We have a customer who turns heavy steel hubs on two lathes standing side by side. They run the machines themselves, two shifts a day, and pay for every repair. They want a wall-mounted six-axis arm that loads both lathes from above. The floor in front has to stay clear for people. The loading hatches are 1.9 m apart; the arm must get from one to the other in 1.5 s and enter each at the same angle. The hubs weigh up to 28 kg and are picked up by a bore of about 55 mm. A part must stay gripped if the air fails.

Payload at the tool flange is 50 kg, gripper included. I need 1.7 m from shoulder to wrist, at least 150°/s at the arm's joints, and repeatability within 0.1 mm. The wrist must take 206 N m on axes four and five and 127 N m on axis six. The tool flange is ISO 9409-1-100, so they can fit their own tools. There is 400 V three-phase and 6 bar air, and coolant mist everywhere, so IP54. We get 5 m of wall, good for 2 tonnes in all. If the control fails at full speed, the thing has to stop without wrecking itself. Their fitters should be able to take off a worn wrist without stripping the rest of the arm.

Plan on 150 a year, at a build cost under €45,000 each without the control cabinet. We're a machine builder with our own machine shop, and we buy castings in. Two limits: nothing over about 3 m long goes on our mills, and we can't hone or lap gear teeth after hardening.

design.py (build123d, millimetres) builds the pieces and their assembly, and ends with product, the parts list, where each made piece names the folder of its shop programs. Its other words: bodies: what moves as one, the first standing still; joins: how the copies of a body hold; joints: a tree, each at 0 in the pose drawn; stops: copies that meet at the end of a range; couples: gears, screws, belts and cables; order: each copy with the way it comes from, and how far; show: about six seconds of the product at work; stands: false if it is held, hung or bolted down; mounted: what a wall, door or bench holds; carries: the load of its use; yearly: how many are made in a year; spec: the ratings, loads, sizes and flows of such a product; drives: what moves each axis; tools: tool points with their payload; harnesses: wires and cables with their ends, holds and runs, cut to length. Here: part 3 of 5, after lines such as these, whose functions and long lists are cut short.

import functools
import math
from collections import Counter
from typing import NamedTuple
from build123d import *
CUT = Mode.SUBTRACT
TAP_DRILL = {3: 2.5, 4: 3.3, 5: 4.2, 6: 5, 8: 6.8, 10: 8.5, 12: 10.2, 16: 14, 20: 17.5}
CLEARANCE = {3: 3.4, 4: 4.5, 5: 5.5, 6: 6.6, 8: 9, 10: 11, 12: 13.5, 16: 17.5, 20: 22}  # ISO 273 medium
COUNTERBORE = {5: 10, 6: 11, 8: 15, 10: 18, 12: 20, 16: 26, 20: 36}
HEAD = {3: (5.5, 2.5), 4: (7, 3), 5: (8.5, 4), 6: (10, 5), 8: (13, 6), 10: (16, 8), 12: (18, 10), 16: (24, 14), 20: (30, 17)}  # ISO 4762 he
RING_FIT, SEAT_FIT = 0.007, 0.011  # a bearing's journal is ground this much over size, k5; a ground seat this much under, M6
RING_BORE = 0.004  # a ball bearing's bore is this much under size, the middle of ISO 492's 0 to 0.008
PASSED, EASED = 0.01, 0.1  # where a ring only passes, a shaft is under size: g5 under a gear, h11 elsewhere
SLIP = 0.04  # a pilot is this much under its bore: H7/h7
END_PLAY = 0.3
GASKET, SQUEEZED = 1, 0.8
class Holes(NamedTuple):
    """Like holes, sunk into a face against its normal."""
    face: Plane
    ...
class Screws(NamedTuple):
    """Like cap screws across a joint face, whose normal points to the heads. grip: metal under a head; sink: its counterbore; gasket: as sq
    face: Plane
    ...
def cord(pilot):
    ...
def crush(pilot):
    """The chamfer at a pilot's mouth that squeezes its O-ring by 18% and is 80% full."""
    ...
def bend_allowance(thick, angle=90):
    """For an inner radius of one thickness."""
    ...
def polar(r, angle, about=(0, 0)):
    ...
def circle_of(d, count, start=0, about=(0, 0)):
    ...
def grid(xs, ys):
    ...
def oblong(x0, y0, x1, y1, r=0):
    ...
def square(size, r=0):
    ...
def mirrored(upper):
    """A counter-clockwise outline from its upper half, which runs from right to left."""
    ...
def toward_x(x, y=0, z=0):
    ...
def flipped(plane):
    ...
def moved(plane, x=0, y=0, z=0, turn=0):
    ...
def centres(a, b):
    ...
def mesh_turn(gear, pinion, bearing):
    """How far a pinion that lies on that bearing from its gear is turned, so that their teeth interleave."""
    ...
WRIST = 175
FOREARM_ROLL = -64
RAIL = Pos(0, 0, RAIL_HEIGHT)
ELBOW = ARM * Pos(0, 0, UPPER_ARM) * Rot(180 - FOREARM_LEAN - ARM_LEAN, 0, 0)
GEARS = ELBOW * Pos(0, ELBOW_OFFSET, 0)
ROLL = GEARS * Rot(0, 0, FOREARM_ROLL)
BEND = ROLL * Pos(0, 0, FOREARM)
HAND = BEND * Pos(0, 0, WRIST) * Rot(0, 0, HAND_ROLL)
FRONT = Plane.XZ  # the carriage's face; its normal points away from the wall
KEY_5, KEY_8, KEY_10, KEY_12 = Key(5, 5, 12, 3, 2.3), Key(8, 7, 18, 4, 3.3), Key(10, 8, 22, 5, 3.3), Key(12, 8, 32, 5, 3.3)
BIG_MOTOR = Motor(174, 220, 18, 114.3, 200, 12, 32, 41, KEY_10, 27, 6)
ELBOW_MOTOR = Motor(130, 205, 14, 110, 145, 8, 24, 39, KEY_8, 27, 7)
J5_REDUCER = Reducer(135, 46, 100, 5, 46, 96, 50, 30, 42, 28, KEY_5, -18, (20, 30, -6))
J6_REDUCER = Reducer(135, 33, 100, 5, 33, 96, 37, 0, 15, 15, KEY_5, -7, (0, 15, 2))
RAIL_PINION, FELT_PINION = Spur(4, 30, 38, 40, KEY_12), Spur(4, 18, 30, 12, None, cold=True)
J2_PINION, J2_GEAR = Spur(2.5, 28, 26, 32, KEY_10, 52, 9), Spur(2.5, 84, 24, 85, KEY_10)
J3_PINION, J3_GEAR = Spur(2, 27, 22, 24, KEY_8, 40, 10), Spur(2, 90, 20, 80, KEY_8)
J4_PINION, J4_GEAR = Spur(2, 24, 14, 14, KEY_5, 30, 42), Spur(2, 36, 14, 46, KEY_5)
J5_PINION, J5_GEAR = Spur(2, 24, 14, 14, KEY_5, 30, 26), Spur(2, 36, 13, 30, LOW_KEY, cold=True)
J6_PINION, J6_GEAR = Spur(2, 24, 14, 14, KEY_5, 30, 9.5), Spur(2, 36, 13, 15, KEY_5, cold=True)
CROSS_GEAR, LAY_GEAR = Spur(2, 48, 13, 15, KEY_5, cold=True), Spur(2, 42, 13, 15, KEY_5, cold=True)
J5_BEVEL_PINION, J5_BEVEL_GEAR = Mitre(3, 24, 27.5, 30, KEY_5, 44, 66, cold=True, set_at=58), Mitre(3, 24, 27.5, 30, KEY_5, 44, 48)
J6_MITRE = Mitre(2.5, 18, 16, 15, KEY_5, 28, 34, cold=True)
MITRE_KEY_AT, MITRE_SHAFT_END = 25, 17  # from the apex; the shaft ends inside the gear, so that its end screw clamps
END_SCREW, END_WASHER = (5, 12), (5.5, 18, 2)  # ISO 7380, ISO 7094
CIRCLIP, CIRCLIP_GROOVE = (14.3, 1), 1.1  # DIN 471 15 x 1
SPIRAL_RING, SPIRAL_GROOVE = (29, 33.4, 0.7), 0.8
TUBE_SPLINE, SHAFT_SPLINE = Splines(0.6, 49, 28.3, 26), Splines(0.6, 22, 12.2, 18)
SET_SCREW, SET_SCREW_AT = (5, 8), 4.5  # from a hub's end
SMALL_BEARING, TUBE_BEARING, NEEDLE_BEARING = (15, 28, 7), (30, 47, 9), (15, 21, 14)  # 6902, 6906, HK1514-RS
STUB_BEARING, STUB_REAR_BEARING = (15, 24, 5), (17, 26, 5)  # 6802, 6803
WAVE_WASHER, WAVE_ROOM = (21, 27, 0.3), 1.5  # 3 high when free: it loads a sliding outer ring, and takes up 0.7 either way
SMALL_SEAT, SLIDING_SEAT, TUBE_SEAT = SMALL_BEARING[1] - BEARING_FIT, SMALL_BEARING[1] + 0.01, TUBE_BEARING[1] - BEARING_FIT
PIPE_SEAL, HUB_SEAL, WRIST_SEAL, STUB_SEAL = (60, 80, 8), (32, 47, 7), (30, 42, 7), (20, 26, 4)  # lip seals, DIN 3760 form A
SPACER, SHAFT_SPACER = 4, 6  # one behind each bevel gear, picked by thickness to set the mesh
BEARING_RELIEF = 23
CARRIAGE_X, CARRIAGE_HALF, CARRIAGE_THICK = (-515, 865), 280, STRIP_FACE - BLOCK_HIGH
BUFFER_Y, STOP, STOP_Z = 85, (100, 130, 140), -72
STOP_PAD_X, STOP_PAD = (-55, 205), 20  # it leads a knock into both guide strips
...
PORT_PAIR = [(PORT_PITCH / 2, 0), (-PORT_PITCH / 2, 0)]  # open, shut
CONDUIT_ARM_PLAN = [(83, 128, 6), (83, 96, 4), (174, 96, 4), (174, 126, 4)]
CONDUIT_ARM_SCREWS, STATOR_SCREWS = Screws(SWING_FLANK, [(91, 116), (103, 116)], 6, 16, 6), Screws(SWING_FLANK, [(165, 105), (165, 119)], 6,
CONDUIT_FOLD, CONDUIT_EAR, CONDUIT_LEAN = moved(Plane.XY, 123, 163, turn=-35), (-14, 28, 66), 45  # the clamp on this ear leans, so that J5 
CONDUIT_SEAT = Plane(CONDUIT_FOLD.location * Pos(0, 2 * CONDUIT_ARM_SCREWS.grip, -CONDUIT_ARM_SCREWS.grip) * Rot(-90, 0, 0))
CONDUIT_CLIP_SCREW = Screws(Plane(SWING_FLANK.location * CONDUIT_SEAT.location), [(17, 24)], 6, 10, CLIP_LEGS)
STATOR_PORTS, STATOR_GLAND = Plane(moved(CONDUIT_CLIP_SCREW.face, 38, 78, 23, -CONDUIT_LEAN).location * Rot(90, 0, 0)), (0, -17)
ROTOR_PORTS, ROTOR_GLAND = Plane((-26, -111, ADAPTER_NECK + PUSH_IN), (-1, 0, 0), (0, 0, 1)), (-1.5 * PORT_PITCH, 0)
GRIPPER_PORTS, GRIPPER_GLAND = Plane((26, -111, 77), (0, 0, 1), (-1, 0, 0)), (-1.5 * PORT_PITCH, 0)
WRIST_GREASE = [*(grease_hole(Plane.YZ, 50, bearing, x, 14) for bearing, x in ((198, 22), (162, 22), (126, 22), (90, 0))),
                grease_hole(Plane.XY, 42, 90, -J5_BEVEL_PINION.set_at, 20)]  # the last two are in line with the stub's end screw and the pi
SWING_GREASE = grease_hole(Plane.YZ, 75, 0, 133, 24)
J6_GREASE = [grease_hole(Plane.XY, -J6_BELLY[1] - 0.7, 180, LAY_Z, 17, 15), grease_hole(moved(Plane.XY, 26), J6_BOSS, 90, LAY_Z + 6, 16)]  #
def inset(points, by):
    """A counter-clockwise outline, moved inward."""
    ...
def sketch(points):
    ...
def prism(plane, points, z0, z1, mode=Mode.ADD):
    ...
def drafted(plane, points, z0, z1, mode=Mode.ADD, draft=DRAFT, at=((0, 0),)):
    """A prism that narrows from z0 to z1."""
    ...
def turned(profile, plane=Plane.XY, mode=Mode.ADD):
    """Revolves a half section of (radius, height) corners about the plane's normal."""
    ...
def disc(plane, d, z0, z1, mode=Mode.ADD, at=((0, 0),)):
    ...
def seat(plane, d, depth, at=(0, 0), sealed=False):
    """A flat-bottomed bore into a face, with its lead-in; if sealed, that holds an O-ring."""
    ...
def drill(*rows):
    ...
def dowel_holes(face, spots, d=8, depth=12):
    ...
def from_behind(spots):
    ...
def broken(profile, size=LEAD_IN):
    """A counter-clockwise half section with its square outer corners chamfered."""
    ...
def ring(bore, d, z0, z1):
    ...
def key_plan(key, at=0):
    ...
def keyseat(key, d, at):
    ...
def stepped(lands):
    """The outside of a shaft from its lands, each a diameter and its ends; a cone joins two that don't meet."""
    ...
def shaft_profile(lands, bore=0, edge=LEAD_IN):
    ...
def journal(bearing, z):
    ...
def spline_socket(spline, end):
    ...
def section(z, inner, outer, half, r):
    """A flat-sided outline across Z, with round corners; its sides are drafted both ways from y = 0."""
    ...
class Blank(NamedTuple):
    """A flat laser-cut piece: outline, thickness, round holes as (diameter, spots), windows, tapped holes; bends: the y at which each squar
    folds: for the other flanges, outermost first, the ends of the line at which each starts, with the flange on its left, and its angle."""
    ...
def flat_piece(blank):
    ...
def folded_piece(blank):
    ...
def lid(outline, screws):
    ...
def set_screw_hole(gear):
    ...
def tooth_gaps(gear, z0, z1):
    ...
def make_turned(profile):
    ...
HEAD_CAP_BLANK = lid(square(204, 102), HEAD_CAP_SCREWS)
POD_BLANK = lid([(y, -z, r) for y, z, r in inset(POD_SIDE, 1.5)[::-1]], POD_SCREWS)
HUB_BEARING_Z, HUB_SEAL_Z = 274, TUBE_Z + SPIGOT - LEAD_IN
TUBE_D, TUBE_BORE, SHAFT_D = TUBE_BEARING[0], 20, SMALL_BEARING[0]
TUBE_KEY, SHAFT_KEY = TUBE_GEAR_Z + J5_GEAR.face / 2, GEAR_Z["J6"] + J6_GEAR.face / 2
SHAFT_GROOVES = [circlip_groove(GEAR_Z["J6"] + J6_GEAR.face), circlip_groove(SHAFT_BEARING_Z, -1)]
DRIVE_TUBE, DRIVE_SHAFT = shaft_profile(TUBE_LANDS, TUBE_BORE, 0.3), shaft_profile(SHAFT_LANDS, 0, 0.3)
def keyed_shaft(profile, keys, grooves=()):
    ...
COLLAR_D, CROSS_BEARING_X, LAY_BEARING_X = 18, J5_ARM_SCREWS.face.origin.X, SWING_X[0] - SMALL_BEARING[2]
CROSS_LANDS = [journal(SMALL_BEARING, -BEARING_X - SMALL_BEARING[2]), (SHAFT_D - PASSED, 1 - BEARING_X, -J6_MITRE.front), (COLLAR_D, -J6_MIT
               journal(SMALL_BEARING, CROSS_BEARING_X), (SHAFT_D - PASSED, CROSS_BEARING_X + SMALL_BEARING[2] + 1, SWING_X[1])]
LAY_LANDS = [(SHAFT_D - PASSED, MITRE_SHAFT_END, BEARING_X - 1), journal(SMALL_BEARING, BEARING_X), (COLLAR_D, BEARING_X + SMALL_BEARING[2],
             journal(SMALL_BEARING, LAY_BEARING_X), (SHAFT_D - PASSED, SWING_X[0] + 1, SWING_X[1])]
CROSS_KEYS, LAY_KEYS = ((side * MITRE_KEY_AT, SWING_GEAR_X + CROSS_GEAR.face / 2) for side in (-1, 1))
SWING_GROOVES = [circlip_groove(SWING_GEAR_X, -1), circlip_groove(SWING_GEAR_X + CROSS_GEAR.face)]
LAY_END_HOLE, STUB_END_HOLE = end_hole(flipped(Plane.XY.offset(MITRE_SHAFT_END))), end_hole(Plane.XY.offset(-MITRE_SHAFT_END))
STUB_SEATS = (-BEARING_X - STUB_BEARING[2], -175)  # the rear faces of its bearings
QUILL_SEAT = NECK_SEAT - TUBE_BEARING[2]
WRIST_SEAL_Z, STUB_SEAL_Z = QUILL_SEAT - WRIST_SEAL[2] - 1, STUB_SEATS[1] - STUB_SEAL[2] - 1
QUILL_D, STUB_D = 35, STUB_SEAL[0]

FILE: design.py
QUILL_LANDS = [(QUILL_D, QUILL_END, NECK_END - END_PLAY), (TUBE_D + RING_FIT, NECK_END - END_PLAY, NECK_END + TUBE_BEARING[2]), (TUBE_D - EASED, NECK_END + TUBE_BEARING[2] + 1, QUILL_SEAT - 1),
               journal(TUBE_BEARING, QUILL_SEAT), (TUBE_D - PASSED, NECK_SEAT + 1, -BEARING_X)]
QUILL_BORES = [(STUB_REAR_BEARING[1] - SEAT_FIT, STUB_SEAL_Z - 1, STUB_SEATS[1] + STUB_REAR_BEARING[2]), (STUB_BEARING[1] - SEAT_FIT, STUB_SEATS[0], -BEARING_X)]
QUILL_INSIDE = [(TUBE_SPLINE.mouth, QUILL_END), (TUBE_SPLINE.bore, QUILL_END + 2, STUB_SEAL_Z - 3), QUILL_BORES[0], (TUBE_BORE, QUILL_BORES[0][2], STUB_SEATS[0]), QUILL_BORES[1]]
QUILL = broken(stepped(QUILL_LANDS) + stepped(QUILL_INSIDE)[::-1])
STUB_LANDS = [(STUB_D - 1.5, STUB_END), (STUB_D - EASED, STUB_END + 2, STUB_SEATS[1] - END_PLAY), (STUB_REAR_BEARING[0] + RING_FIT, STUB_SEATS[1] - END_PLAY, QUILL_BORES[0][2]),
              (STUB_REAR_BEARING[0] - EASED, QUILL_BORES[0][2] + 1, STUB_SEATS[0]), journal(STUB_BEARING, STUB_SEATS[0]), (SHAFT_D - PASSED, 1 - BEARING_X, -MITRE_SHAFT_END)]
STUB = shaft_profile(STUB_LANDS, 0, 0.3)
STUB_HOLE = Holes(flipped(Plane.XY.offset(STUB_END)), [(0, 0)], SHAFT_SPLINE.bore, SHAFT_SPLINE.deep + 3, countersink=SHAFT_SPLINE.mouth)
SMALL_SPACER = [(7.6, 0), (8.9, 0), (8.9, 1.5), (10.5, 2), (10.5, SHAFT_SPACER), (7.6, SHAFT_SPACER)]  # its narrow end bears on the inner ring
TUBE_SPACER = broken(ring(30.2, 35, 0, SPACER), 0.3)
NECK_SLEEVE = broken(ring(WRIST_SEAL[1], TUBE_SEAT - 2 * SLIP, NECK_END + TUBE_BEARING[2], NECK_SEAT - TUBE_BEARING[2]))


def make_drive_shaft():
    with BuildPart() as shaft:
        keyed_shaft(DRIVE_SHAFT, [SHAFT_KEY], SHAFT_GROOVES)
        tooth_gaps(SHAFT_SPLINE, SHAFT_Z[1] - SHAFT_SPLINE.deep, SHAFT_Z[1])
    return shaft.part


def make_j5_quill():
    with BuildPart() as quill:
        turned(QUILL)
        keyseat(KEY_5, TUBE_BEARING[0], -J5_BEVEL_PINION.set_at)
        spline_socket(TUBE_SPLINE, QUILL_END)
    return quill.part


def make_j6_stub():
    with BuildPart() as stub:
        keyed_shaft(STUB, [-MITRE_KEY_AT])
        drill(STUB_HOLE, STUB_END_HOLE)
        spline_socket(SHAFT_SPLINE, STUB_END)
    return stub.part


def make_cross_shaft():
    with BuildPart() as shaft:
        keyed_shaft(shaft_profile(CROSS_LANDS), CROSS_KEYS, SWING_GROOVES)
    return shaft.part


def make_lay_shaft():
    with BuildPart() as shaft:
        keyed_shaft(shaft_profile(LAY_LANDS), LAY_KEYS, SWING_GROOVES)
        drill(LAY_END_HOLE)
    return shaft.part


# ---- Wrist
@functools.cache
def wrist_skin():
    with BuildPart() as side:
        prism(SIDE_FACE, SIDE_PLAN, -SIDE_DEEP - 2, 0)
        prism(Plane.XY, mirrored([(-35.5, 0), (-37, 60), (-100, 60)]), -100, 120, Mode.INTERSECT)
    with BuildPart() as skin:
        turned(NECK_SKIN)
        turned(BARREL_SKIN, Plane.YZ)
        add(side.part)
        for way in (-1, 1):  # cast lugs
            drafted(Plane.XZ, oblong(-92, 58, -72, 86, 5), 0, way * 76)
    return skin.part


def wrist_room():
    with BuildPart() as room:
        turned([(0, -175), (19, -175), (19, NECK_SEAT + 2.5), (25, NECK_SEAT + 2.5), (25, -47, 3), (39.5, -42, 2), (39.5, 0), (0, 0)])
        turned([(0, -34), (BARREL_BORE / 2, -34, 8), (BARREL_BORE / 2, 70), (0, 70)], Plane.YZ)
    return room.part


WRIST_HOLES = [J5_CASE_SCREWS.tapped(through=20), SIDE_SCREWS.tapped(), dowel_holes(flipped(NECK_SCREWS.face), NECK_DOWELS), NECK_SCREWS.cleared(flipped(NECK_SCREWS.face.offset(NECK_SCREWS.grip))), CUP_SCREWS.tapped(), *WRIST_GREASE]


def make_wrist_body():
    with BuildPart() as body:
        add(wrist_skin())
        disc(Plane.XY, NECK_PILOT - SLIP, NECK_END, NECK_Z)
        add(wrist_room(), mode=CUT)
        seat(flipped(Plane.XY.offset(NECK_END)), TUBE_SEAT, NECK_SEAT - NECK_END)
        seat(J5_FACE, J5_REDUCER.pilot, J5_REDUCER.pilot_depth + 0.5, sealed=True)
        prism(SIDE_FACE, SIDE_POCKET, -SIDE_FLOOR, 0, CUT)
        seat(CUP_FACE, CUP_PILOT, 14)
        drill(*WRIST_HOLES)
    return body.part


BEARING_CUP = broken([(SMALL_SEAT / 2, -6), ((CUP_PILOT - SLIP) / 2, -6), ((CUP_PILOT - SLIP) / 2, 0), (37, 0), (37, 5), (11.5, 5), (11.5, 1), (SMALL_SEAT / 2, 1)])
SIDE_BLANK = lid(SIDE_PLAN, SIDE_SCREWS)._replace(tapped=[Holes(Plane.XY.offset(LID), [(70, -20), (70, 20)], 4, 2.5)])  # blind, for a label's studs
SWING_BLANK = lid(inset(SWING_SIDE, 4), SWING_SCREWS)


def make_bearing_cup():
    with BuildPart() as cup:
        turned(BEARING_CUP)
        drill(CUP_SCREWS.cleared(Plane.XY))
    return cup.part


def make_wrist_cover():
    return flat_piece(SIDE_BLANK)


def make_swing_cover():
    return flat_piece(SWING_BLANK)


SWING_INSIDE, SWING_EDGE = flipped(toward_x(SWING_X[0])), 4
SWING_HOLES = [J5_ARM_SCREWS.cleared(), BRIDGE_SCREWS.cleared(), SWING_SCREWS.tapped(), dowel_holes(SWING_INSIDE, from_behind(BRIDGE_DOWELS)), SWING_GREASE, CONDUIT_ARM_SCREWS.tapped()]


def make_swing_arm():
    with BuildPart() as arm:
        prism(Plane.YZ, SWING_SIDE, *SWING_X)
        fillet(arm.faces().sort_by(Axis.X)[-1].edges(), SWING_EDGE)
        for spot, d in SWING_POCKETS:
            disc(Plane.YZ, d, SWING_FLOOR, SWING_X[1], CUT, [spot])
            disc(Plane.YZ, BEARING_RELIEF, *SWING_X, CUT, [spot])
        seat(SWING_INSIDE, J5_REDUCER.output_d, 2)
        seat(SWING_INSIDE.offset(-2), SLIDING_SEAT, SMALL_BEARING[2] + WAVE_ROOM)
        drill(*SWING_HOLES)
    return arm.part


J6_HOLES = [J6_CASE_SCREWS.tapped(through=16), BRIDGE_SCREWS.tapped(), dowel_holes(BRIDGE_SCREWS.face, BRIDGE_DOWELS), *J6_GREASE]


def trough(r, x0, x1):
    def section(x):
        floor = LAY_Z - r + max(J6_RAKE_X - x, 0) * math.tan(math.radians(J6_RAKE))
        return Plane.YZ.offset(x) * sketch([(-r - 0.9, J6_Z + 3), (0.7 - r, floor, r - 0.5), (r - 0.7, floor, r - 0.5), (r + 0.9, J6_Z + 3)])
    with BuildPart() as belly:
        loft([section(x) for x in (-50, J6_RAKE_X, 50)], ruled=True)
        drafted(Plane.XY, oblong(x0, -50, x1, 50), J6_Z + 3, 50, Mode.INTERSECT)
    return belly.part


def j6_casting(stock=0):
    with BuildPart() as casting:
        for z, plan in J6_STEPS:
            drafted(Plane.XY, plan, J6_Z + 3, z)
        add(trough(*J6_BELLY))
        drafted(Plane.XY, oblong(14, 20, 38, J6_BOSS + 0.5, 3), J6_Z, LAY_Z - 5)
        add(trough(*J6_CHAMBER), mode=CUT)
        prism(Plane.XY, oblong(-100, -100, SWING_X[0] + 3 * stock, 100), 0, J6_Z + stock, Mode.INTERSECT)
    return casting.part


def make_j6_housing():
    with BuildPart() as housing:
        add(j6_casting())
        seat(J6_CASE_SCREWS.face, J6_REDUCER.pilot, J6_REDUCER.pilot_depth + 0.5, sealed=True)
        disc(Plane.XY, J6_RELIEF, LAY_Z + J6_MITRE.front, J6_Z, CUT)
        seat(BRIDGE_SCREWS.face, SLIDING_SEAT, SWING_X[0] - BEARING_X + WAVE_ROOM, (0, LAY_Z))
        disc(Plane.YZ, BEARING_RELIEF, 30, BEARING_X, CUT, [(0, LAY_Z)])
        drill(*J6_HOLES)
    return housing.part


# ---- Hand
TOOL_FLANGE = broken([(0, -FLANGE_THICK - 3), (25 - SLIP / 2, -FLANGE_THICK - 3), (25 - SLIP / 2, -FLANGE_THICK), (FLANGE_D / 2, -FLANGE_THICK), (FLANGE_D / 2, 0), (FLANGE_BORE / 2, 0), (FLANGE_BORE / 2, -6), (0, -6)], 1)
FLANGE_HOLES = [FLANGE_SCREWS.cleared(), ADAPTER_SCREWS.tapped(through=FLANGE_THICK), dowel_holes(Plane.XY, FLANGE_DOWELS, 8, FLANGE_THICK + 2)]
ADAPTER = broken([(20, -5), ((FLANGE_BORE - SLIP) / 2, -5), ((FLANGE_BORE - SLIP) / 2, 0), (FLANGE_D / 2, 0), (FLANGE_D / 2, ADAPTER_NECK), (99, ADAPTER_NECK), (99, ADAPTER_HIGH), (20, ADAPTER_HIGH)])
ADAPTER_HOLES = [ADAPTER_SCREWS.cleared(), GRIPPER_SCREWS.tapped(through=ADAPTER_HIGH - ADAPTER_NECK), dowel_holes(flipped(Plane.XY), FLANGE_DOWELS[:1]), SWIVEL_SCREWS.cleared()]
CONDUIT_ARM_HOLE = CONDUIT_CLIP_SCREW.tapped(CONDUIT_SEAT, CONDUIT_ARM_SCREWS.grip)
END_BLOCK_HOLES = [END_BLOCK_SCREWS.tapped(radial(GRIPPER_END, bearing, 0)) for bearing in (0, 180)]
ROTOR_HOLES, STATOR_HOLES = Holes(SWIVEL_SCREWS.face, SWIVEL_SCREWS.spots, TAP_DRILL[5], 11, 5, 10.5), STATOR_SCREWS.tapped()


def make_tool_flange():
    with BuildPart() as flange:
        turned(TOOL_FLANGE)
        drill(*FLANGE_HOLES)
    return flange.part


def make_adapter():
    with BuildPart() as adapter:
        turned(ADAPTER)
        drill(*ADAPTER_HOLES)
    return adapter.part


def conduit_arm_blank():
    first, last, long = CONDUIT_EAR
    ear = [(*tuple(CONDUIT_FOLD.from_local_coords((u, v)))[:2], r) for u, v, r in ((last, 0, 0), (last, long, 12), (first, long, 6), (first, 0, 0))]
    return Blank(CONDUIT_ARM_PLAN + ear, CONDUIT_ARM_SCREWS.grip, [(CLEARANCE[6], CONDUIT_ARM_SCREWS.spots + STATOR_SCREWS.spots)], folds=[(ear[-1][:2], ear[0][:2], -90)])


def make_conduit_arm():
    with BuildPart() as arm:
        add(folded_piece(conduit_arm_blank()))
        drill(CONDUIT_ARM_HOLE)
    return arm.part


def jaw_slot(play=0):
    return [(y * (wide + play), z + rise * play) for y in (1, -1) for wide, z, rise in [(30, 62, -1), (30, 76, 1), (18, 76, 1), (18, GRIPPER_TOP + 2, 1)][::y]]


def make_swivel_stator():  # about the wrist centre
    low, high = (WRIST + z for z in SWIVEL_Z[:2])
    back = STATOR_SCREWS.face.origin.Y
    with BuildPart() as stator:
        turned(broken(ring(0, SWIVEL_D, low, high), 1.5))
        prism(Plane.XY, [(60, -20), (104, -20, 20), (130, -60, 8), (146, -60), (142, -30), (134, 0, 20), (134, back, 4), (40, back)], low, high)
        prism(STATOR_PORTS, oblong(-20, -28, 20, 11, 8), -PUSH_IN - 14, -PUSH_IN)
        disc(Plane.XY, SWIVEL_TRACK + 0.1, low, high, CUT)
        push_in(STATOR_PORTS, [*PORT_PAIR, STATOR_GLAND])
        drill(STATOR_HOLES)
    return stator.part


def make_swivel_rotor():
    low, _, high = SWIVEL_Z
    bore = FLANGE_D / 2 + 0.05
    with BuildPart() as rotor:
        turned(broken([(bore, low), (SWIVEL_TRACK / 2, low), (SWIVEL_TRACK / 2, high), (SWIVEL_D / 2, high), (SWIVEL_D / 2, ADAPTER_NECK), (bore, ADAPTER_NECK)]))
        prism(Plane.XY, oblong(-46, -121, 13, -64, 9), high, ADAPTER_NECK)
        push_in(ROTOR_PORTS, [*PORT_PAIR, ROTOR_GLAND])
        drill(ROTOR_HOLES)
    return rotor.part


def screw_heads(plane, m, spots):
    """A bought unit's own cap screws, sunk in a face."""
    head, key = HEAD[m]
    for spot in spots:
        turned(ring(head, head + 2, -3, 0), moved(plane, *spot), CUT)
        prism(moved(plane, *spot), hexagon(key), -2.5, 0, CUT)


def make_gripper_body():
    end = 88 + STROKE
    with BuildPart() as body:
        turned([(0, ADAPTER_HIGH - 4), (20 - SLIP / 2, ADAPTER_HIGH - 4), (20 - SLIP / 2, ADAPTER_HIGH), (GRIPPER_D / 2 - 6, ADAPTER_HIGH), (GRIPPER_D / 2, ADAPTER_HIGH + 10), (GRIPPER_D / 2, GRIPPER_TOP, 2), (0, GRIPPER_TOP)])
        turned(ring(GRIPPER_D - 2, GRIPPER_D + 2, 42, 43), mode=CUT)  # the cylinder cover's seam
        prism(Plane.XY, oblong(-GRIPPER_END, -38, GRIPPER_END, 38, 4), 52, GRIPPER_TOP)
        for bearing in (90, 270):
            side = radial(GRIPPER_FLAT, bearing, 0)
            prism(side, square(300), 0, 30, CUT)
            prism(side, oblong(14, 0, 26, 84, 5), -6, 0, CUT)  # sensor groove
            prism(side, oblong(17, 44, 23, 72, 2), -6, -2)
            prism(side, oblong(31, 66, 63, 86, 2), -4, 2)  # sensor cover
            screw_heads(side.offset(2), 3, [(37, 76), (57, 76)])
            screw_heads(side, 12, [(-36, 50)])  # the spare air port's plug
            for turn in (-52, 52):
                corner = radial(GRIPPER_D / 2 - 3, bearing + turn, 0)
                prism(corner, oblong(-9, 48, 9, 82, 4), 0, 5, CUT)
                screw_heads(corner, 5, [(0, 57), (0, 73)])
            prism(side, oblong(-7, GRIPPER_TOP, 7, JAW_TOP - 1), -GRIPPER_FLAT / 2, 0)  # centre block, with its grease nipple
            prism(side, oblong(-8, GRIPPER_TOP, 8, 102), -9, 0, CUT)
            turned([(0, -9), (3.5, -9), (3.5, -6), (2, -5), (3, -3), (2, -1), (0, -1)], moved(side, 0, 95))
        prism(GRIPPER_PORTS, [(-40, -11, 4), (21, -11, 4), (21, 18), (10, 29), (10, 34), (-40, 34)], -PUSH_IN - 20, -PUSH_IN)  # the pressure-holding valve
        push_in(GRIPPER_PORTS, [*PORT_PAIR, GRIPPER_GLAND])
        prism(Plane.YZ, jaw_slot(0.05), 8, end, CUT)
        prism(Plane.YZ, jaw_slot(0.05), -end, -8, CUT)
        prism(Plane.YZ, oblong(-8.1, 63.9, 8.1, 74.1), -9, 9, CUT)
        drill(GRIPPER_SCREWS.cleared(), *END_BLOCK_HOLES)
    return body.part


def make_gripper_end_block():
    """It carries the screw that shortens a jaw's stroke."""
    inner, outer = GRIPPER_END, GRIPPER_END + 17
    with BuildPart() as block:
        prism(FRONT, [(inner, 60), (inner + 6, 60, 2), (outer, 80, 4), (outer, 126, 3), (outer - 6, 133, 2), (inner, 133)], -38, 38)
        for y in (-38, 30):
            prism(FRONT, oblong(inner + 4, 84, outer - 4, 118, 4), y, y + 8, CUT)
        prism(Plane.YZ, oblong(-16, 92, 16, 140, 6), outer - 8, outer, CUT)
        drill(END_BLOCK_SCREWS.cleared())
        prism(toward_x(outer - 8, 0, 106), hexagon(17), 0, 7)
        disc(toward_x(inner, 0, 106), 10, -5, 21)
        prism(toward_x(inner, 0, 106), hexagon(5), 17, 21, CUT)
    return block.part


def make_gripper_jaw():
    half = GRIPPER_FLAT - 1
    with BuildPart() as jaw:
        prism(Plane.XY, mirrored([(88, half - 6), (82, half), (8, half)]), GRIPPER_TOP + 2, JAW_TOP)
        chamfer(jaw.faces().sort_by(Axis.Z)[-1].edges(), 2)
        for y in (-42, 34):
            prism(Plane.XY, oblong(0, y, 100, y + 8), JAW_TOP - 4, JAW_TOP, CUT)  # keyways for wider top jaws
        screw_heads(Plane.XY.offset(JAW_TOP), 6, grid((22, 73), (-62, 62)))
        screw_heads(toward_x(88), 5, grid((-58, -30, 30, 58), [100]))
        prism(Plane.YZ, jaw_slot(), 8, 88)
        prism(Plane.YZ, oblong(0.5, 64, 8, 74), -22, 8)  # the rack that keeps both jaws in step
        prism(Plane.YZ, oblong(-9, 63, 0.5, 75), 8, 24, CUT)
        disc(Plane.XY, COUNTERBORE[GRIPPER_SCREWS.m], GRIPPER_TOP, JAW_TOP, CUT, GRIPPER_SCREWS.spots)
        drill(JAW_SCREWS.tapped())
    return jaw.part


TOP_JAW_PLAN = oblong(FINGER_GAP, -TOP_JAW[1] / 2, TOP_JAW[0], TOP_JAW[1] / 2)
FINGER_ROOT = JAW_TOP + TOP_JAW[2]
FINGER_END = FINGER_ROOT + FINGER[1]
FINGER_PROFILE = [(0, JAW_TOP), (FINGER[0] / 2 + 2 * FINGER_BLEND, JAW_TOP), (FINGER[0] / 2 + 2 * FINGER_BLEND, FINGER_ROOT), (FINGER[0] / 2, FINGER_ROOT, FINGER_BLEND),
                  (FINGER[0] / 2, FINGER_END - FINGER_TIP[1]), (FINGER_TIP[0] / 2, FINGER_END), (0, FINGER_END)]


def make_finger():
    """Half of a split mandrel, which opens inside a bore, in one piece with its top jaw: 4250 N at the knurl's end bend its root with 232 MPa.
    Knurled and hardened, the pair holds 2100 N: 2.2 times what a 31 kg part pulls with at J2's full speed."""
    with BuildPart() as finger:
        turned(FINGER_PROFILE, moved(Plane.XY, turn=180))
        prism(Plane.XY, TOP_JAW_PLAN, JAW_TOP, FINGER_END, Mode.INTERSECT)
        prism(Plane.XY, TOP_JAW_PLAN, JAW_TOP, FINGER_ROOT)
        drill(JAW_SCREWS.cleared())
    return finger.part


# ---- Gaskets under the covers, of nitrile sheet
def gasket(outline, window, screws):
    return Blank(outline, GASKET, [(CLEARANCE[screws.m], screws.spots)], [window])


SHOULDER_GASKET = gasket(COVER_PLAN, inset(COVER_PLAN, COVER_RIM), COVER_SCREWS)
PANEL_GASKET = gasket(PANEL_PLAN, inset(PANEL_PLAN, PANEL_RIM), PANEL_SCREWS)
HUB_GASKET = gasket(square(258, 129), square(HUB_MOUTH, HUB_MOUTH / 2), HUB_CAP_SCREWS)
HEAD_GASKET = gasket(HEAD_CAP_BLANK.outline, square(HEAD_MOUTH, HEAD_MOUTH / 2), HEAD_CAP_SCREWS)
POD_GASKET = gasket(POD_BLANK.outline, inset(POD_BLANK.outline, POD_RIM - 2), POD_SCREWS)
HATCH_GASKET = gasket(HATCH_PLAN, inset(HATCH_PLAN, HATCH_RIM), HATCH_SCREWS)
WRIST_GASKET = gasket(SIDE_PLAN, SIDE_POCKET, SIDE_SCREWS)
SWING_GASKET = gasket(SWING_BLANK.outline, [(44, 136, 45), (-44, 136, 45), (-54, -53, 50), (54, -53, 50)], SWING_SCREWS)


def make_shoulder_gasket():
    return flat_piece(SHOULDER_GASKET)


def make_panel_gasket():
    return flat_piece(PANEL_GASKET)


def make_hub_gasket():
    return flat_piece(HUB_GASKET)


def make_head_gasket():
    return flat_piece(HEAD_GASKET)


def make_pod_gasket():
    return flat_piece(POD_GASKET)


def make_hatch_gasket():
    return flat_piece(HATCH_GASKET)


def make_wrist_gasket():
    return flat_piece(WRIST_GASKET)


def make_swing_gasket():
    return flat_piece(SWING_GASKET)


# ---- Standard parts
@functools.cache
def make_screw(m, length):
    head, key = HEAD[m]
    with BuildPart() as screw:
        turned([(0, -length), (0.4 * m, -length), (m / 2, 0.1 * m - length), (m / 2, 0), (head / 2, 0), (head / 2, 0.9 * m), (head / 2 - 0.1 * m, m), (0, m)])
        prism(Plane.XY, hexagon(key), 0.45 * m, m, CUT)
    return screw.part


@functools.cache
def make_key(key):
    with BuildPart() as piece:
        prism(Plane.YZ, key_plan(key), 0, key.h)
    return piece.part


@functools.cache
def make_dowel(d, length):
    return make_turned(broken(ring(0, d, 0, length), d / 10))


@functools.cache
def make_diamond_pin(d, length, *spans):
    """Over these spans it is ground undersize and relieved to two narrow lands, so that it locates along y and gives along x."""
    with BuildPart() as pin:
        add(make_dowel(d + 0.022, length))  # p6, for an H7 hole
        for span in spans:
            turned(ring(0.996 * d, 2 * d, *span), mode=CUT)
            for turn in (0, 180):
                prism(moved(Plane.XY, turn=turn), mirrored([(d, d / 2), (0.06 * d, d / 2), (0.4 * d, 0)]), *span, CUT)
    return pin.part


@functools.cache
def make_seal(bore, d, wide, under=0):
    """Its lip lies on a shaft that is so much under size."""
    r, room = (bore - under) / 2, (d - bore + under) / 2
    return make_turned([(r + a * room, b * wide) for a, b in ((0.2, 0), (0.93, 0), (1, 0.1), (1, 1), (0.72, 1), (0.72, 0.28), (0.3, 0.28), (0.3, 0.95), (0.2, 0.95), (0, 0.75), (0, 0.7), (0.2, 0.28))])


@functools.cache
def make_o_ring(bore, thick):
    with BuildPart() as o_ring:
        Torus((bore + thick) / 2, thick / 2)
    return o_ring.part


@functools.cache
def make_set_screw():
    m, length = SET_SCREW
    with BuildPart() as screw:
        turned([(0, -length), (0.38 * m, -length), (m / 2, 0.6 - length), (m / 2, 0), (0, 0)])
        prism(Plane.XY, hexagon(m / 2), -3, 0, CUT)
    return screw.part


@functools.cache
def make_end_screw():
    m, length = END_SCREW
    with BuildPart() as screw:
        turned([(0, -length), (0.38 * m, -length), (m / 2, 0.6 - length), (m / 2, 0), (4.75, 0), (4.75, 0.4), (3.6, 2.2, 2), (1.9, 2.75), (0, 2.75)])
        prism(Plane.XY, hexagon(3), 0.7, 3, CUT)
    return screw.part


@functools.cache
def make_circlip():
    r, thick = CIRCLIP[0] / 2, CIRCLIP[1]
    with BuildPart() as circlip:
        disc(Plane.XY, 2 * r + 3.5, 0, thick, at=[(0, 0.45)])
        prism(Plane.XY, oblong(-5, -r - 3.2, 5, -4, 2), 0, thick)
        disc(Plane.XY, 2 * r, 0, thick, CUT)
        prism(Plane.XY, oblong(-1.65, -2 * r, 1.65, 0), 0, thick, CUT)
        disc(Plane.XY, 1.7, 0, thick, CUT, grid((-3.3, 3.3), [-r - 1.3]))
    return circlip.part


def make_bore_circlip(clip):
    r, off = clip.groove / 2, clip.back / 4
    with BuildPart() as circlip:
        disc(Plane.XY, clip.groove, 0, clip.thick)
        disc(Plane.XY, 2 * (r - clip.back + off), 0, clip.thick, CUT, [(0, -off)])
        eyes = [polar(r - clip.lug / 2 - 0.3, 270 + side * math.degrees((clip.gap + clip.lug) / (2 * r - clip.lug))) for side in (-1, 1)]
        disc(Plane.XY, clip.lug - 0.6, 0, clip.thick, at=eyes)
        disc(Plane.XY, clip.hole, 0, clip.thick, CUT, eyes)
        prism(Plane.XY, oblong(-clip.gap / 2, -2 * r, clip.gap / 2, 0), 0, clip.thick, CUT)
    return circlip.part


@functools.cache
def make_wave_washer():
    bore, d, thick = WAVE_WASHER
    rise = (WAVE_ROOM - thick) / 2
    with BuildPart() as washer:
        rims = [Edge.make_spline([Vector(*polar(across / 2, a), rise + (rise + 0.1) * math.cos(math.radians(3 * a))) for a in range(0, 360, 10)], periodic=True) for across in (bore, d)]
        add(Solid.extrude(Face.make_surface_from_curves(*rims), (0, 0, thick)))
    return washer.part


@functools.cache
def make_ring(bore, d, wide):
    return make_turned(broken(ring(bore, d, 0, wide), 0.3))


@functools.cache
def make_inner_ring(bore, d, wide):
    race = bore + 0.32 * (d - bore)
    with BuildPart() as inner:
        turned(broken(ring(bore - RING_BORE, race, 0, wide), 0.3))
        turned(ring(race - 1, race + 2, 0.3 * wide, 0.7 * wide))
    return inner.part


@functools.cache
def make_outer_ring(bore, d, wide):
    race = bore + 0.32 * (d - bore) + 0.1
    with BuildPart() as outer:
        turned(broken(ring(bore + d - race, d, 0, wide), 0.3))
        turned(ring(race, d - 1, 0.4, wide - 0.4))
        turned(ring(race - 1, race + 2, 0.3 * wide - 0.03, 0.7 * wide + 0.03), mode=CUT)
    return outer.part


@functools.cache
def make_spiral_ring():
    bore, d, thick = SPIRAL_RING
    with BuildPart() as spiral:
        turned(ring(bore, d, 0, thick))
        prism(Plane.XY, oblong(-1, -d, 1, 0), 0, thick, CUT)
    return spiral.part


def hexagon(across):
    return circle_of(across / math.cos(math.pi / 6), 6)


@functools.cache
def make_switch_nut():
    with BuildPart() as nut:
        prism(Plane.XY, hexagon(18), 0, SWITCH_NUT)
        disc(Plane.XY, SWITCH[0], 0, SWITCH_NUT, CUT)
    return nut.part


@functools.cache
def make_standoff(m, high, stud):
    with BuildPart() as standoff:
        prism(Plane.XY, hexagon(HEAD[m][0]), 0, high)
        disc(Plane.XY, m, -stud, 0)
        disc(Plane.XY, m, high - stud - 1, high, CUT)
    return standoff.part


@functools.cache
def make_grease_plug():
    with BuildPart() as plug:
        disc(Plane.XY, 10, -8, 0)
        prism(Plane.XY, hexagon(5), -4, 0, CUT)
    return plug.part


def clip_eye(d):
    """The middle of a P-clip's loop, from the foot of its screw; the bundle runs along y."""
    return -d / 2 - 8, 0, d / 2 + 2.8


@functools.cache
def make_clip(d):
    x, _, z = clip_eye(d)
    with BuildPart() as clip:
        prism(Plane.XY, mirrored([(7.5, 7.5, 6), (x, 7.5, 0)]), 0, CLIP_LEGS)
        disc(FRONT, 2 * z - 0.2, -8.7, 8.7, at=[(x, z)])
        disc(FRONT, d, -9, 9, CUT, [(x, z)])
        disc(Plane.XY, 6.4, 0, CLIP_LEGS, CUT)
    return clip.part

def gland_on(plane, across, bore):
    prism(plane, hexagon(across), 0, 7)
    prism(plane, hexagon(across), 13, 24)
    turned([(0, 0), (0.45 * across, 0), (0.45 * across, GLAND_HIGH, 5), (0, GLAND_HIGH)], plane)
    disc(plane, bore, GLAND_HIGH - 10, GLAND_HIGH, CUT)


def make_gland(hole, cable_d):
    with BuildPart() as gland:
        disc(Plane.XY, hole.tap, -9, 0)
        gland_on(Plane.XY, hole.tap + 4, cable_d)
        disc(Plane.XY, hole.tap - 6, -9, GLAND_HIGH - 10, CUT)
    return gland.part


# ---- Supply along the rail
def on_flange(bend, high, thick=BRACKET):
    """Where, in the flat, a point lies that stands so high after bending."""
    return bend + math.copysign(bend_allowance(thick) + high - 2 * thick, bend)


TRAY_EDGE = TRAY_HALF + bend_allowance(SHEET) + TRAY_LIP
TRAY_BLANK = Blank(oblong(TRAY_X[0], -TRAY_EDGE, TRAY_X[1], TRAY_EDGE, 8), SHEET,
                   [(12, PLUG_WELDS), (CLEARANCE[8], [(CHAIN_X[0] + x, on_flange(TRAY_HALF, high, SHEET)) for x, high in ANCHOR_SCREWS.spots])], bends=(-TRAY_HALF, TRAY_HALF))
TYPE_PLATE_BLANK = lid(TYPE_PLATE, TYPE_PLATE_SCREWS)
CHAIN_END_HOLES = [row.tapped(Plane(at.location.inverse() * row.face.location)) for row, at in ((CHAIN_SCREWS, CHAIN_TOW), (ANCHOR_SCREWS, CHAIN_ANCHOR))]


def make_chain_tray():
    return folded_piece(TRAY_BLANK)


def tow_blank():
    (left, right), (low, high), crank = TOW_X, TOW_NECK, math.radians(TOW_CRANK)
    bend, rounds = bend_allowance(BRACKET, TOW_CRANK), 3 * BRACKET
    slope = (CHAIN_SCREWS.face.origin.Y - TOW_FACE.origin.Y - rounds * (1 - math.cos(crank))) / math.sin(crank)
    first, notch = left - 6, left + 10
    second = first - bend - slope
    lost = 2 * bend + slope * (1 - math.cos(crank)) - rounds * math.sin(crank)  # so much the crank shortens the wing
    outline = [(left, TOW_FOOT, 3), (right, TOW_FOOT, 3), (right, TOW_FOLD + 15), (right - 14, TOW_TOP, 5), (notch + 12, TOW_TOP, 5), (notch, TOW_FOLD + 15), (notch, high, 3), (first - bend - 1, high),
               (second + 1, 417), (second - bend - 1, 417), (-496 - lost, 376, 8), (-474 - lost, low, 8), (left, low, 3)]
    return Blank(outline, BRACKET, [(CLEARANCE[8], from_behind(TOW_SCREWS.spots) + [(x - lost, z) for x, z in CHAIN_SCREWS.spots])], TIE_SLOTS,
                 folds=[((second, low), (second, 417), TOW_CRANK), ((first, low), (first, high), -TOW_CRANK), ((notch, TOW_FOLD), (right, TOW_FOLD), -TOW_FLAP)])


def make_tow_plate():
    return folded_piece(tow_blank())


def make_type_plate():
    return flat_piece(TYPE_PLATE_BLANK)


def make_chain_end():
    """Two cheeks, a wall and a foot to screw it by, and two strain relief bars."""
    long, wide, high = CHAIN_END
    front, back = (row.face.origin.Y for row in CHAIN_END_HOLES)
    with BuildPart() as bracket:
        for z in (0, high - 8):
            prism(Plane.XY, mirrored([(long / 2, 24, 3), (10, wide / 2, 20), (-long / 2, wide / 2, 5)]), z, z + 8)
        prism(Plane.XY, oblong(22, front, long / 2, -17, 2), 0, high)
        prism(Plane.XY, oblong(-42, 22, 42, back, 5), 6, 44)
        for x in (0, 44):
            prism(Plane.XY, oblong(x - 6, -23, x + 6, 23, 2), 0, high)
            drill(Holes(Plane.XY.offset(high), grid([x - 2], (-15, 15)), 9, 3))
        for z, d in CHAIN_LINES.values():
            disc(Plane.YZ, d, -long, long, CUT, [(0, z)])
        drill(*CHAIN_END_HOLES)
    return bracket.part


def chain_pin(run):
    """Where a pin lies, so far along the chain from its fixed end."""
    fixed, towed = (x - CHAIN_END[0] / 2 for x in CHAIN_X)
    bow = math.pi * CHAIN_RADIUS
    straight = (CHAIN_LINKS * CHAIN_PITCH - bow + fixed - towed) / 2
    round_bow = min(max(run - straight, 0), bow)
    x, y = polar(CHAIN_RADIUS, 90 + 180 * round_bow / bow, (fixed - straight, 0))
    return Vector(x + abs(run - straight - round_bow), y)


def make_energy_chain():
    pins, high = [chain_pin(k * CHAIN_PITCH) for k in range(CHAIN_LINKS + 1)], CHAIN_END[2]
    links = [Plane((a + b) / 2, b - a, (0, 0, 1)) for a, b in zip(pins, pins[1:])]
    with BuildPart() as chain:
        for inner in (0, 1):
            cheek = CHAIN_THICK / 2 - inner
            with BuildPart(mode=Mode.PRIVATE) as link:
                for z in (4 * inner, high - 4 - 4 * inner):
                    prism(Plane.XY, oblong(-CHAIN_PITCH / 2 - cheek, -cheek, CHAIN_PITCH / 2 + cheek, cheek, cheek), z, z + 4)
                for y in (-25, 20):
                    prism(Plane.XY, oblong(-5, y, 5, y + 5), 4, high - 4)
            with Locations(*links[inner::2]):
                add(link.part)
        for pin in (pins[0], pins[-1]):
            prism(Plane(pin), oblong(0, -40, 40, 40), 0, high, CUT)
    return chain.part


SWITCH_BLANK = Blank(oblong(-30, on_flange(SWITCH_BEND, SWITCH_OUT + 15), 30, 10, 5), BRACKET,
                     [(CLEARANCE[6], SWITCH_SPOTS), (SWITCH[0] + 0.5, [(0, on_flange(SWITCH_BEND, SWITCH_OUT))])], bends=[SWITCH_BEND])


def make_switch_bracket():
    return folded_piece(SWITCH_BLANK)


def make_sensor():
    return make_turned(broken(ring(0, SWITCH[0], -SWITCH[1], 0)))


def make_junction():
    with BuildPart() as block:
        prism(Plane.XY, oblong(-15, -22, 15, 22, 2), 0, JUNCTION_SCREWS.grip)
        disc(Plane.YZ, 11, -27, -15, at=[(-GREASE_PITCH / 2, 12), (GREASE_PITCH / 2, 12)])
        drill(JUNCTION_SCREWS.cleared(Plane.XY))
    return block.part


def make_distributor():
    wide, long, high = DISTRIBUTOR
    with BuildPart() as block:
        prism(Plane.XY, oblong(-wide / 2, -long / 2, wide / 2, long / 2, 2), 0, high)
        drill(DISTRIBUTOR_SCREWS.cleared(Plane.XY))
    return block.part


def make_felt_axle():
    low, high = FELT_Y - CARRIAGE_THICK - END_PLAY, FELT_Y - CARRIAGE_THICK + FELT_PINION.face + END_PLAY
    with BuildPart() as axle:
        prism(moved(Plane.XY, turn=30), hexagon(24), 0, low)
        disc(Plane.XY, FELT_AXLE.m, -FELT_AXLE.length, 0)
        disc(Plane.XY, FELT_PINION.bore - 0.1, low, high)
        disc(Plane.XY, 20, high, high + 2)
    return axle.part


# ---- Connector panel
def panel_thread(face, spots, m):
    return Screws(PANEL_TOP, spots, m, 0, 0).tapped(moved(Plane.XY, face.origin.X, face.origin.Y, PANEL_THICK), PANEL_THICK)


BATTERY_HOLE = Holes(Plane.XY.offset(PANEL_THICK), [BATTERY_SPOT], BATTERY_BUSH_D + 0.2, PANEL_THICK + 1, countersink=BATTERY_BUSH_D + 2 * crush(BATTERY_BUSH_D))
PANEL_BLANK = Blank(PANEL_PLAN, PANEL_THICK, [(CLEARANCE[6], PANEL_SCREWS.spots)],
                    [oblong(x - 18, y + 3.5 - HOOD_HALF[line], x + 18, y + HOOD_HALF[line] - 3.5, 2) for line, (x, y) in SOCKET_SPOTS.items()],
                    [*(panel_thread(row.face, row.spots, row.m) for row in (SOCKET_SCREWS, BATTERY_SCREWS, BOARD_SCREWS)), panel_thread(PANEL_TOP, [HOSE_SPOT, LUBRICATOR_SPOT], 12), BATTERY_HOLE])


def make_connector_panel():
    return flat_piece(PANEL_BLANK)


def make_socket(line):
    half = HOOD_HALF[line]
    lever = [(half - 22.5, 8, 5), (half - 6.5, SOCKET_HIGH + 4, 5), (half - 6.5, SOCKET_HIGH + 19, 5)]
    with BuildPart() as socket:
        prism(Plane.XY, oblong(-21.5, -half - 10, 21.5, half + 10, 4), 0, SOCKET_SCREWS.grip)
        prism(Plane.XY, oblong(-21.5, -half, 21.5, half, 5), 0, SOCKET_HIGH)
        prism(Plane.XY, oblong(-17, 4.5 - half, 17, half - 4.5, 3), -10, SOCKET_HIGH + 10)
        for side in (-24, 21.5):
            prism(Plane.YZ, lever + [(-y, z, r) for y, z, r in lever[::-1]], side, side + 2.5)
        disc(moved(Plane.YZ, 0, SOCKET_HIGH), 7, -26, 26, CUT, HOOD_PINS[line])
        disc(Plane.XY, CLEARANCE[4], 0, SOCKET_SCREWS.grip, CUT, SOCKET_HOLES[line])
    return socket.part


def make_hood(line):
    half = HOOD_HALF[line]
    with BuildPart() as hood:
        drafted(Plane.XY, oblong(-21.5, -half, 21.5, half, 5), 0, HOODS[line], draft=1.5)
        fillet(hood.faces().sort_by(Axis.Z)[-1].edges(), 2)
        disc(Plane.YZ, 7, -26, 26, at=HOOD_PINS[line])
        prism(Plane.XY, oblong(-17, 4.5 - half, 17, half - 4.5, 3), 0, 10, CUT)
        gland_on(moved(Plane.XY, z=HOODS[line], turn=30), CHAIN_LINES[line][1] + 10, CHAIN_LINES[line][1])
    return hood.part


def make_air_coupling():
    with BuildPart() as coupling:
        turned(broken([(3, -22), (6, -22), (6, 0), (11, 0), (11, 70), (14, 70), (14, 108), (12, 108), (12, COUPLING_HIGH), (3, COUPLING_HIGH)]))
        for z in (0, 112):
            prism(Plane.XY, hexagon(27), z, z + 12)
        disc(Plane.XY, 6, -22, COUPLING_HIGH, CUT)
    return coupling.part


LUBRICATOR_PORTS = Plane((-46, 0, 78), (0, 1, 0), (-1, 0, 0))


def make_lubricator():
    with BuildPart() as lubricator:
        turned([(0, -8), (6, -8), (6, 8), (42, 8, 3), (42, 105, 36), (0, 105)])
        prism(Plane.XY, hexagon(27), 0, 8)
        disc(LUBRICATOR_PORTS, 11, -20, 0, at=[(-GREASE_PITCH / 2, 0), (GREASE_PITCH / 2, 0)])
    return lubricator.part


def make_battery_box():
    with BuildPart() as box:
        prism(Plane.XY, oblong(-73, -8, 73, 8, 5), 0, BATTERY_SCREWS.grip)
        prism(Plane.XY, oblong(-59, -17, 59, 17, 6), 0, 56)
        prism(Plane.XY, oblong(-60, -18, 60, 18, 7), 56, 64)
        disc(Plane.XY, BATTERY_BUSH_D, -BATTERY_BUSH, 0)
        drill(BATTERY_SCREWS.cleared(Plane.XY))
    return box.part


def make_encoder_board():
    return flat_piece(Blank(oblong(-BOARD[0] / 2, -BOARD[1] / 2, BOARD[0] / 2, BOARD[1] / 2), BOARD[2], [(3.2, BOARD_SCREWS.spots)]))


# ---- Tool services on the elbow and forearm
SERVICE_PLAN = [(85, on_flange(SERVICE_BEND, 100), 25), (195, on_flange(SERVICE_BEND, 100), 25), (195, -305, 4), (262, -270, 25), (262, 56, 10), (132, 56, 8), (84, 18, 8), (30, -100, 20), (30, -205, 20), (85, -300, 4)]
SERVICE_BLANK = Blank(SERVICE_PLAN, BRACKET, [(CLEARANCE[8], SERVICE_SCREWS.spots), (CLEARANCE[5], VALVE_SCREWS.spots), (VALVE_RING[0] + 2 * VALVE_RING[1], VALVE_INLETS),
                                            (GROMMET[1], [(CONDUIT_SPOT[0], on_flange(SERVICE_BEND, CONDUIT_SPOT[1]))])],
                      tapped=[TAG_SCREWS.tapped(Plane(SERVICE_FACE.location.inverse() * TAG_SCREWS.face.location), BRACKET)], bends=[SERVICE_BEND])
TAG_BLANK = lid(TAG, TAG_SCREWS)
EYE_PLAN = [(x * way, y, r) for way in (1, -1) for x, y, r in [(28, -18, 5), (28, on_flange(EYE_BEND, 30), 10), (42, on_flange(EYE_BEND, 56), 10), (42, on_flange(EYE_BEND, EYE_HIGH + 42), 41)][::way]]
EYE_BLANK = Blank(EYE_PLAN, BRACKET, [(CLEARANCE[6], EYE_SCREWS.spots), (GUIDE_RING[1], [(0, on_flange(EYE_BEND, EYE_HIGH))])], bends=[EYE_BEND])
VALVE_OUTLETS = Plane((180, -82, 28), (1, 0, 0), (0, -1, 0))
SPARE_SOCKETS = [Plane((x, y, 44), (1, 0, 0), (0, -1, 0)) for x, y in ((106, -44), (124, VALVE_Y[0]))]
INPUT_SOCKET = Plane((98, -8, 40), (0, 1, 0), (-1, 0, 0))
JUNCTION_SOCKETS = [Plane((x, y, 16), (1, 0, 0), (0, way, 0)) for x, y, way in ((43, -158, 1), (52, -226, -1))]
TIE_BRIDGE = moved(Plane.XY, 42, -182, 27, -45)
REGULATOR_HIGH, EXHAUST_AT, EXHAUST_ARM, EXHAUST_HIGH, TEST_POINTS = 34, (86, -86), 32, 14, [(84, -168), (104, -180)]


def make_service_plate():
    return folded_piece(SERVICE_BLANK)


def make_conduit_eye():
    return folded_piece(EYE_BLANK)


def make_grommet(inside, hole):
    bore, groove, rim = inside / 2, hole / 2, hole / 2 + 3
    return make_turned([(bore, -7, 3), (rim, -7, 3), (rim, -BRACKET / 2), (groove, -BRACKET / 2), (groove, BRACKET / 2), (rim, BRACKET / 2), (rim, 7, 3), (bore, 7, 3)])


def push_in(plane, at):
    """Push-in fittings, with their mouths on the plane."""
    for spot in at:
        prism(moved(plane, *spot, turn=30), hexagon(16), -PUSH_IN, -9)
        turned([(0, -9), (7.5, -9), (7.5, -3), (6, -3), (6, -1.5), (7.5, -1.5), (7.5, 0), (0, 0)], moved(plane, *spot))


def make_valve_tag():
    return flat_piece(TAG_BLANK)


def make_valve_box():
    low, high = VALVE_Y
    with BuildPart() as box:
        prism(Plane.XY, VALVE_BOX, 0, VALVE_HIGH)
        fillet(box.faces().sort_by(Axis.Z)[-1].edges(), 2)
        prism(Plane.XY, square(600), 60, 61, CUT)
        prism(Plane.XY, inset(VALVE_BOX, 1), 60, 61)
        prism(Plane.XY, oblong(203, -38, 223, 24, 2), VALVE_HIGH - 1, VALVE_HIGH, CUT)  # the lamps' window
        disc(Plane.XY, 4, VALVE_HIGH - 1, VALVE_HIGH, at=grid((209, 217), range(-28, 15, 14)))
        prism(Plane.XY, oblong(226, low, 256, 30, 4), 0, VALVE_FOOT)
        for y in (-34, -4):
            prism(FRONT, [(230, 0), (254, 0), (254, VALVE_FOOT), (230, 40)], -y - 3, -y)
        prism(Plane.XY, oblong(129, low, 198, high, 2), 0, 40)  # manifold
        for x in VALVE_SLICES:
            prism(Plane.YZ, [(-50, 40), (37, 40), (37, 66, 2), (8, 66, 2), (4, 60), (-38, 60, 2), (-50, 50, 2)], x - VALVE_SLICE / 2, x + VALVE_SLICE / 2)
        disc(Plane.XY, 7, 60, 63, at=grid(VALVE_SLICES, [-6]))  # manual overrides
        drill(Holes(Plane.XY.offset(60), grid(VALVE_SLICES, [-28]), 6, 2))
        prism(Plane.XY, oblong(90, low, 132, 20, 4), 0, 20)  # supply plate
        prism(Plane.XY, [(98, -44, 2), (114, -44), (114, low, 2), (133, low, 2), (133, -52), (129.5, -52), (129.5, 8), (98, 8, 3)], 20, 54)
        push_in(VALVE_OUTLETS, PORT_PAIR)
        drill(VALVE_SCREWS._replace(grip=VALVE_SCREWS.grip - BRACKET, sink=VALVE_HIGH + BRACKET - VALVE_SCREWS.grip).cleared(Plane.XY), SERVICE_SCREWS._replace(grip=VALVE_FOOT).cleared(Plane.XY))
    return box.part


def make_regulator():
    knob = (102, -130)
    with BuildPart() as regulator:
        prism(Plane.XY, [(66, -152, 3), (74, -152), (74, -192, 4), (116, -192, 4), (124, -152, 4), (124, VALVE_Y[0], 3), (66, VALVE_Y[0])], 0, REGULATOR_HIGH)
        turned([(0, 0), (19, 0), (19, 6), (14, 6), (14, 9), (16, 9), (15, 26, 3), (0, 26)], moved(Plane.XY, *knob, REGULATOR_HIGH))
        disc(Plane.XY.offset(REGULATOR_HIGH), 5, 9, 26, CUT, circle_of(33, 10, 0, knob))
        prism(Plane.XY, oblong(60, -70, 88, -38, 4), 0, 30)  # pressure switch
        prism(Plane.XY, oblong(33, -220, 76, -164, 5), 0, TIE_BRIDGE.origin.Z)  # the sensor's junction box
        prism(TIE_BRIDGE, oblong(-7, -3, 7, 3, 1), 0, 6)  # the spare loop of its cable is tied to this bridge
        prism(TIE_BRIDGE, square(7), 0, 3.5, CUT)
        for socket in JUNCTION_SOCKETS:
            prism(socket, hexagon(16), -7, 0)
    return regulator.part


def make_exhaust_elbow():
    arm = Plane((0, 0, EXHAUST_HIGH), (0, 1, 0), (-1, 0, 0))
    with BuildPart() as elbow:
        prism(Plane.XY, hexagon(17), 0, 6)
        for x in (0, -EXHAUST_ARM):
            prism(moved(Plane.XY, x), square(16, 3), 6, EXHAUST_HIGH + 8)
        disc(arm, 13, 0, EXHAUST_ARM)
        prism(arm, hexagon(17), 13, 19)
    return elbow.part


def make_socket_cap():
    with BuildPart() as cap:
        prism(moved(Plane.XY, turn=30), hexagon(15), 0, 4)
        turned([(0, 4), (6, 4), (6, 7), (7.5, 7), (7.5, 20, 2), (0, 20)])
    return cap.part


def make_test_coupling():
    with BuildPart() as coupling:
        prism(Plane.XY, hexagon(14), 0, 6)
        turned([(0, 6), (5, 6), (5, 10), (7, 10), (7, 20, 1), (4.5, 20), (4.5, 24, 1), (0, 24)])
    return coupling.part


def make_silencer():
    with BuildPart() as silencer:
        prism(Plane.XY, hexagon(16), 0, 7)
        turned([(0, 7), (7, 7), (5, 28, 2), (0, 28)])
    return silencer.part


# ---- Places
def on(frame, face, x=0, y=0, z=0, turn=0):
    return frame * moved(face, x, y, z, turn).location


def point(frame, x=0, y=0, z=0):
    return [round(v, 4) for v in (frame * Pos(x, y, z)).position]


def way(frame, x=0, y=0, z=1):
    return [round(v, 7) for v in (frame * Pos(x, y, z)).position - frame.position]


def in_holes(frame, row, z=0):
    return [on(frame, row.face, *spot, z) for spot in row.spots]


def facing(frame, pair, z):
    """In two holes, each with its x toward the other."""
    return [on(frame, pair.face, x, y, z, math.degrees(math.atan2(v - y, u - x))) for (x, y), (u, v) in zip(pair.spots, pair.spots[::-1])]


def up(z):
    return Pos(0, 0, z)


def key_in(shaft, key, d, at):
    return shaft * Pos(d / 2 - key.seat, 0, at) * make_key(key)


def motor_key(rotor, motor):
    return key_in(rotor, motor.key, motor.shaft, motor.key_at)


def input_key(sleeve, unit):
    return key_in(sleeve, unit.key, unit.gear_seat[1], unit.key_at)


def under_lid(frame, row):
    return on(frame, row.face, z=(SQUEEZED - GASKET) / 2)


def o_ring_on(face, pilot):
    return face * up(cord(pilot) / 2 - 0.1) * make_o_ring(pilot, cord(pilot))


OVER = Rot(180, 0, 0)
STOPS = [RAIL * Pos(x, STOP_FACE, STOP_Z) * Rot(0, 180 * k, 0) for k, x in enumerate(STOP_X)]
STOP_PADS = [on(RAIL * Pos(x, STOP_FACE + STOP_PAD / 2) * Rot(0, 0, 180 * k), FRONT, z=-STOP_PAD / 2) for k, x in enumerate(STOP_X)]
SWITCH_AXES = [on(RAIL, FRONT, x, SWITCH_FACE.origin.Z - SWITCH_OUT) for x in SWITCH_X]
SWITCHES = [at * up(-CARRIAGE_THICK - SWITCH_GAP) for at in SWITCH_AXES]
GEARBOX, J1_MOTOR = on(RAIL, GEARBOX_FACE), on(RAIL, RAIL_MOTOR_FACE)
J1_OUTPUT = GEARBOX * Rot(0, 0, -90)
FELT_POST, FELT = in_holes(RAIL, FELT_AXLE)[0], J1_OUTPUT * Pos(*polar(centres(RAIL_PINION, FELT_PINION), 270), FELT_Y) * Rot(0, 0, mesh_turn(RAIL_PINION, FELT_PINION, 270))
JUNCTION, GREASE_BLOCK = on(RAIL, JUNCTION_SCREWS.face), on(RAIL, DISTRIBUTOR_SCREWS.face)
GLANDS = [in_holes(RAIL, hole)[0] for hole in OUTLET_HOLES]
J2_CASE, J2_MOTOR = on(RAIL, J2_FACE), on(RAIL, J2_MOTOR_FACE)
J2_ROTOR = J2_MOTOR * Rot(0, 0, mesh_turn(J2_GEAR, J2_PINION, 0))
J3_CASE, J3_INPUT, J3_MOTOR = on(ELBOW, J3_FACE), on(ELBOW, J3_FACE, turn=J3_MOTOR_BEARING), on(ELBOW, J3_MOTOR_FACE)
J3_ROTOR = J3_MOTOR * Rot(0, 0, mesh_turn(J3_GEAR, J3_PINION, 0))
J2_STATOR, J2_ENCODER, J3_ENCODER = J2_MOTOR * Rot(0, 0, -90), J2_MOTOR * Rot(0, 0, 90), J3_MOTOR * Rot(0, 0, 135)
WRIST_MOTORS = [GEARS * Pos(*spot, PLATE_Z) for spot in MOTOR_SPOTS.values()]
WRIST_ROTORS = [at * Rot(0, 0, FOREARM_ROLL + mesh_turn(J4_GEAR, J4_PINION, bearing - FOREARM_ROLL)) for at, bearing in zip(WRIST_MOTORS, MOTOR_BEARINGS.values())]
TUBE, NECK = ROLL * Rot(0, 0, PAD_BEARING), BEND * Rot(0, 0, 180)
PINIONS = [J2_ROTOR * up(BIG_MOTOR.reach - J2_PINION.face), J3_ROTOR * up(ELBOW_MOTOR.reach - J3_PINION.face), *(at * up(z - PLATE_Z) for at, z in zip(WRIST_ROTORS, GEAR_Z.values())), NECK * OVER]
SET_SCREWS = [on(at, set_screw_hole(pinion).face, z=SET_SCREW[1] - (pinion.hub_d - pinion.bore) / 2) for at, pinion in zip(PINIONS, (J2_PINION, J3_PINION, J4_PINION, J5_PINION, J6_PINION, J5_BEVEL_PINION))]
J4_UNIT, J5_UNIT, J6_UNIT = ROLL * up(J4_Z), on(BEND, J5_FACE), BEND * up(J6_Z)
CROSS, LAY = on(BEND, Plane.YZ), on(BEND, Plane.YZ, 0, LAY_Z)
MITRES = [BEND * OVER, CROSS * OVER, LAY, BEND * up(LAY_Z)]
END_WASHERS = [MITRES[k] * up(J6_MITRE.front - END_WASHER[2]) for k in (0, 2, 3)]
CIRCLIPS = [ROLL * up(SHAFT_GROOVES[0][1]), *(at * up(SWING_GEAR_X + z) for at in (CROSS, LAY) for z in (-CIRCLIP[1], CROSS_GEAR.face)), ROLL * up(SHAFT_BEARING_Z - CIRCLIP[1])]
SPIRAL_RINGS = [ROLL * up(z) for z in (HUB_BEARING_Z - SPIRAL_RING[2], TUBE_GEAR_Z + J5_GEAR.face, TUBE_GEAR_Z - SPIRAL_RING[2])]
HALF_PITCH = Rot(0, 0, 180 / J5_BEVEL_GEAR.teeth)
JAWS = [HAND, HAND * Rot(0, 0, 180)]
SERVICES = on(ELBOW, SERVICE_FACE, z=BRACKET)
EXHAUST = SERVICES * Pos(*EXHAUST_AT, REGULATOR_HIGH)
ENCODER_BOARD, LUBRICATOR = on(RAIL, BOARD_SCREWS.face), on(RAIL, PANEL_TOP, *LUBRICATOR_SPOT, turn=50)
SMALL_BEARINGS = [ROLL * up(SHAFT_BEARING_Z), CROSS * up(-BEARING_X - SMALL_BEARING[2]), on(BEND, J5_ARM_SCREWS.face), LAY * up(BEARING_X), LAY * up(LAY_BEARING_X)]
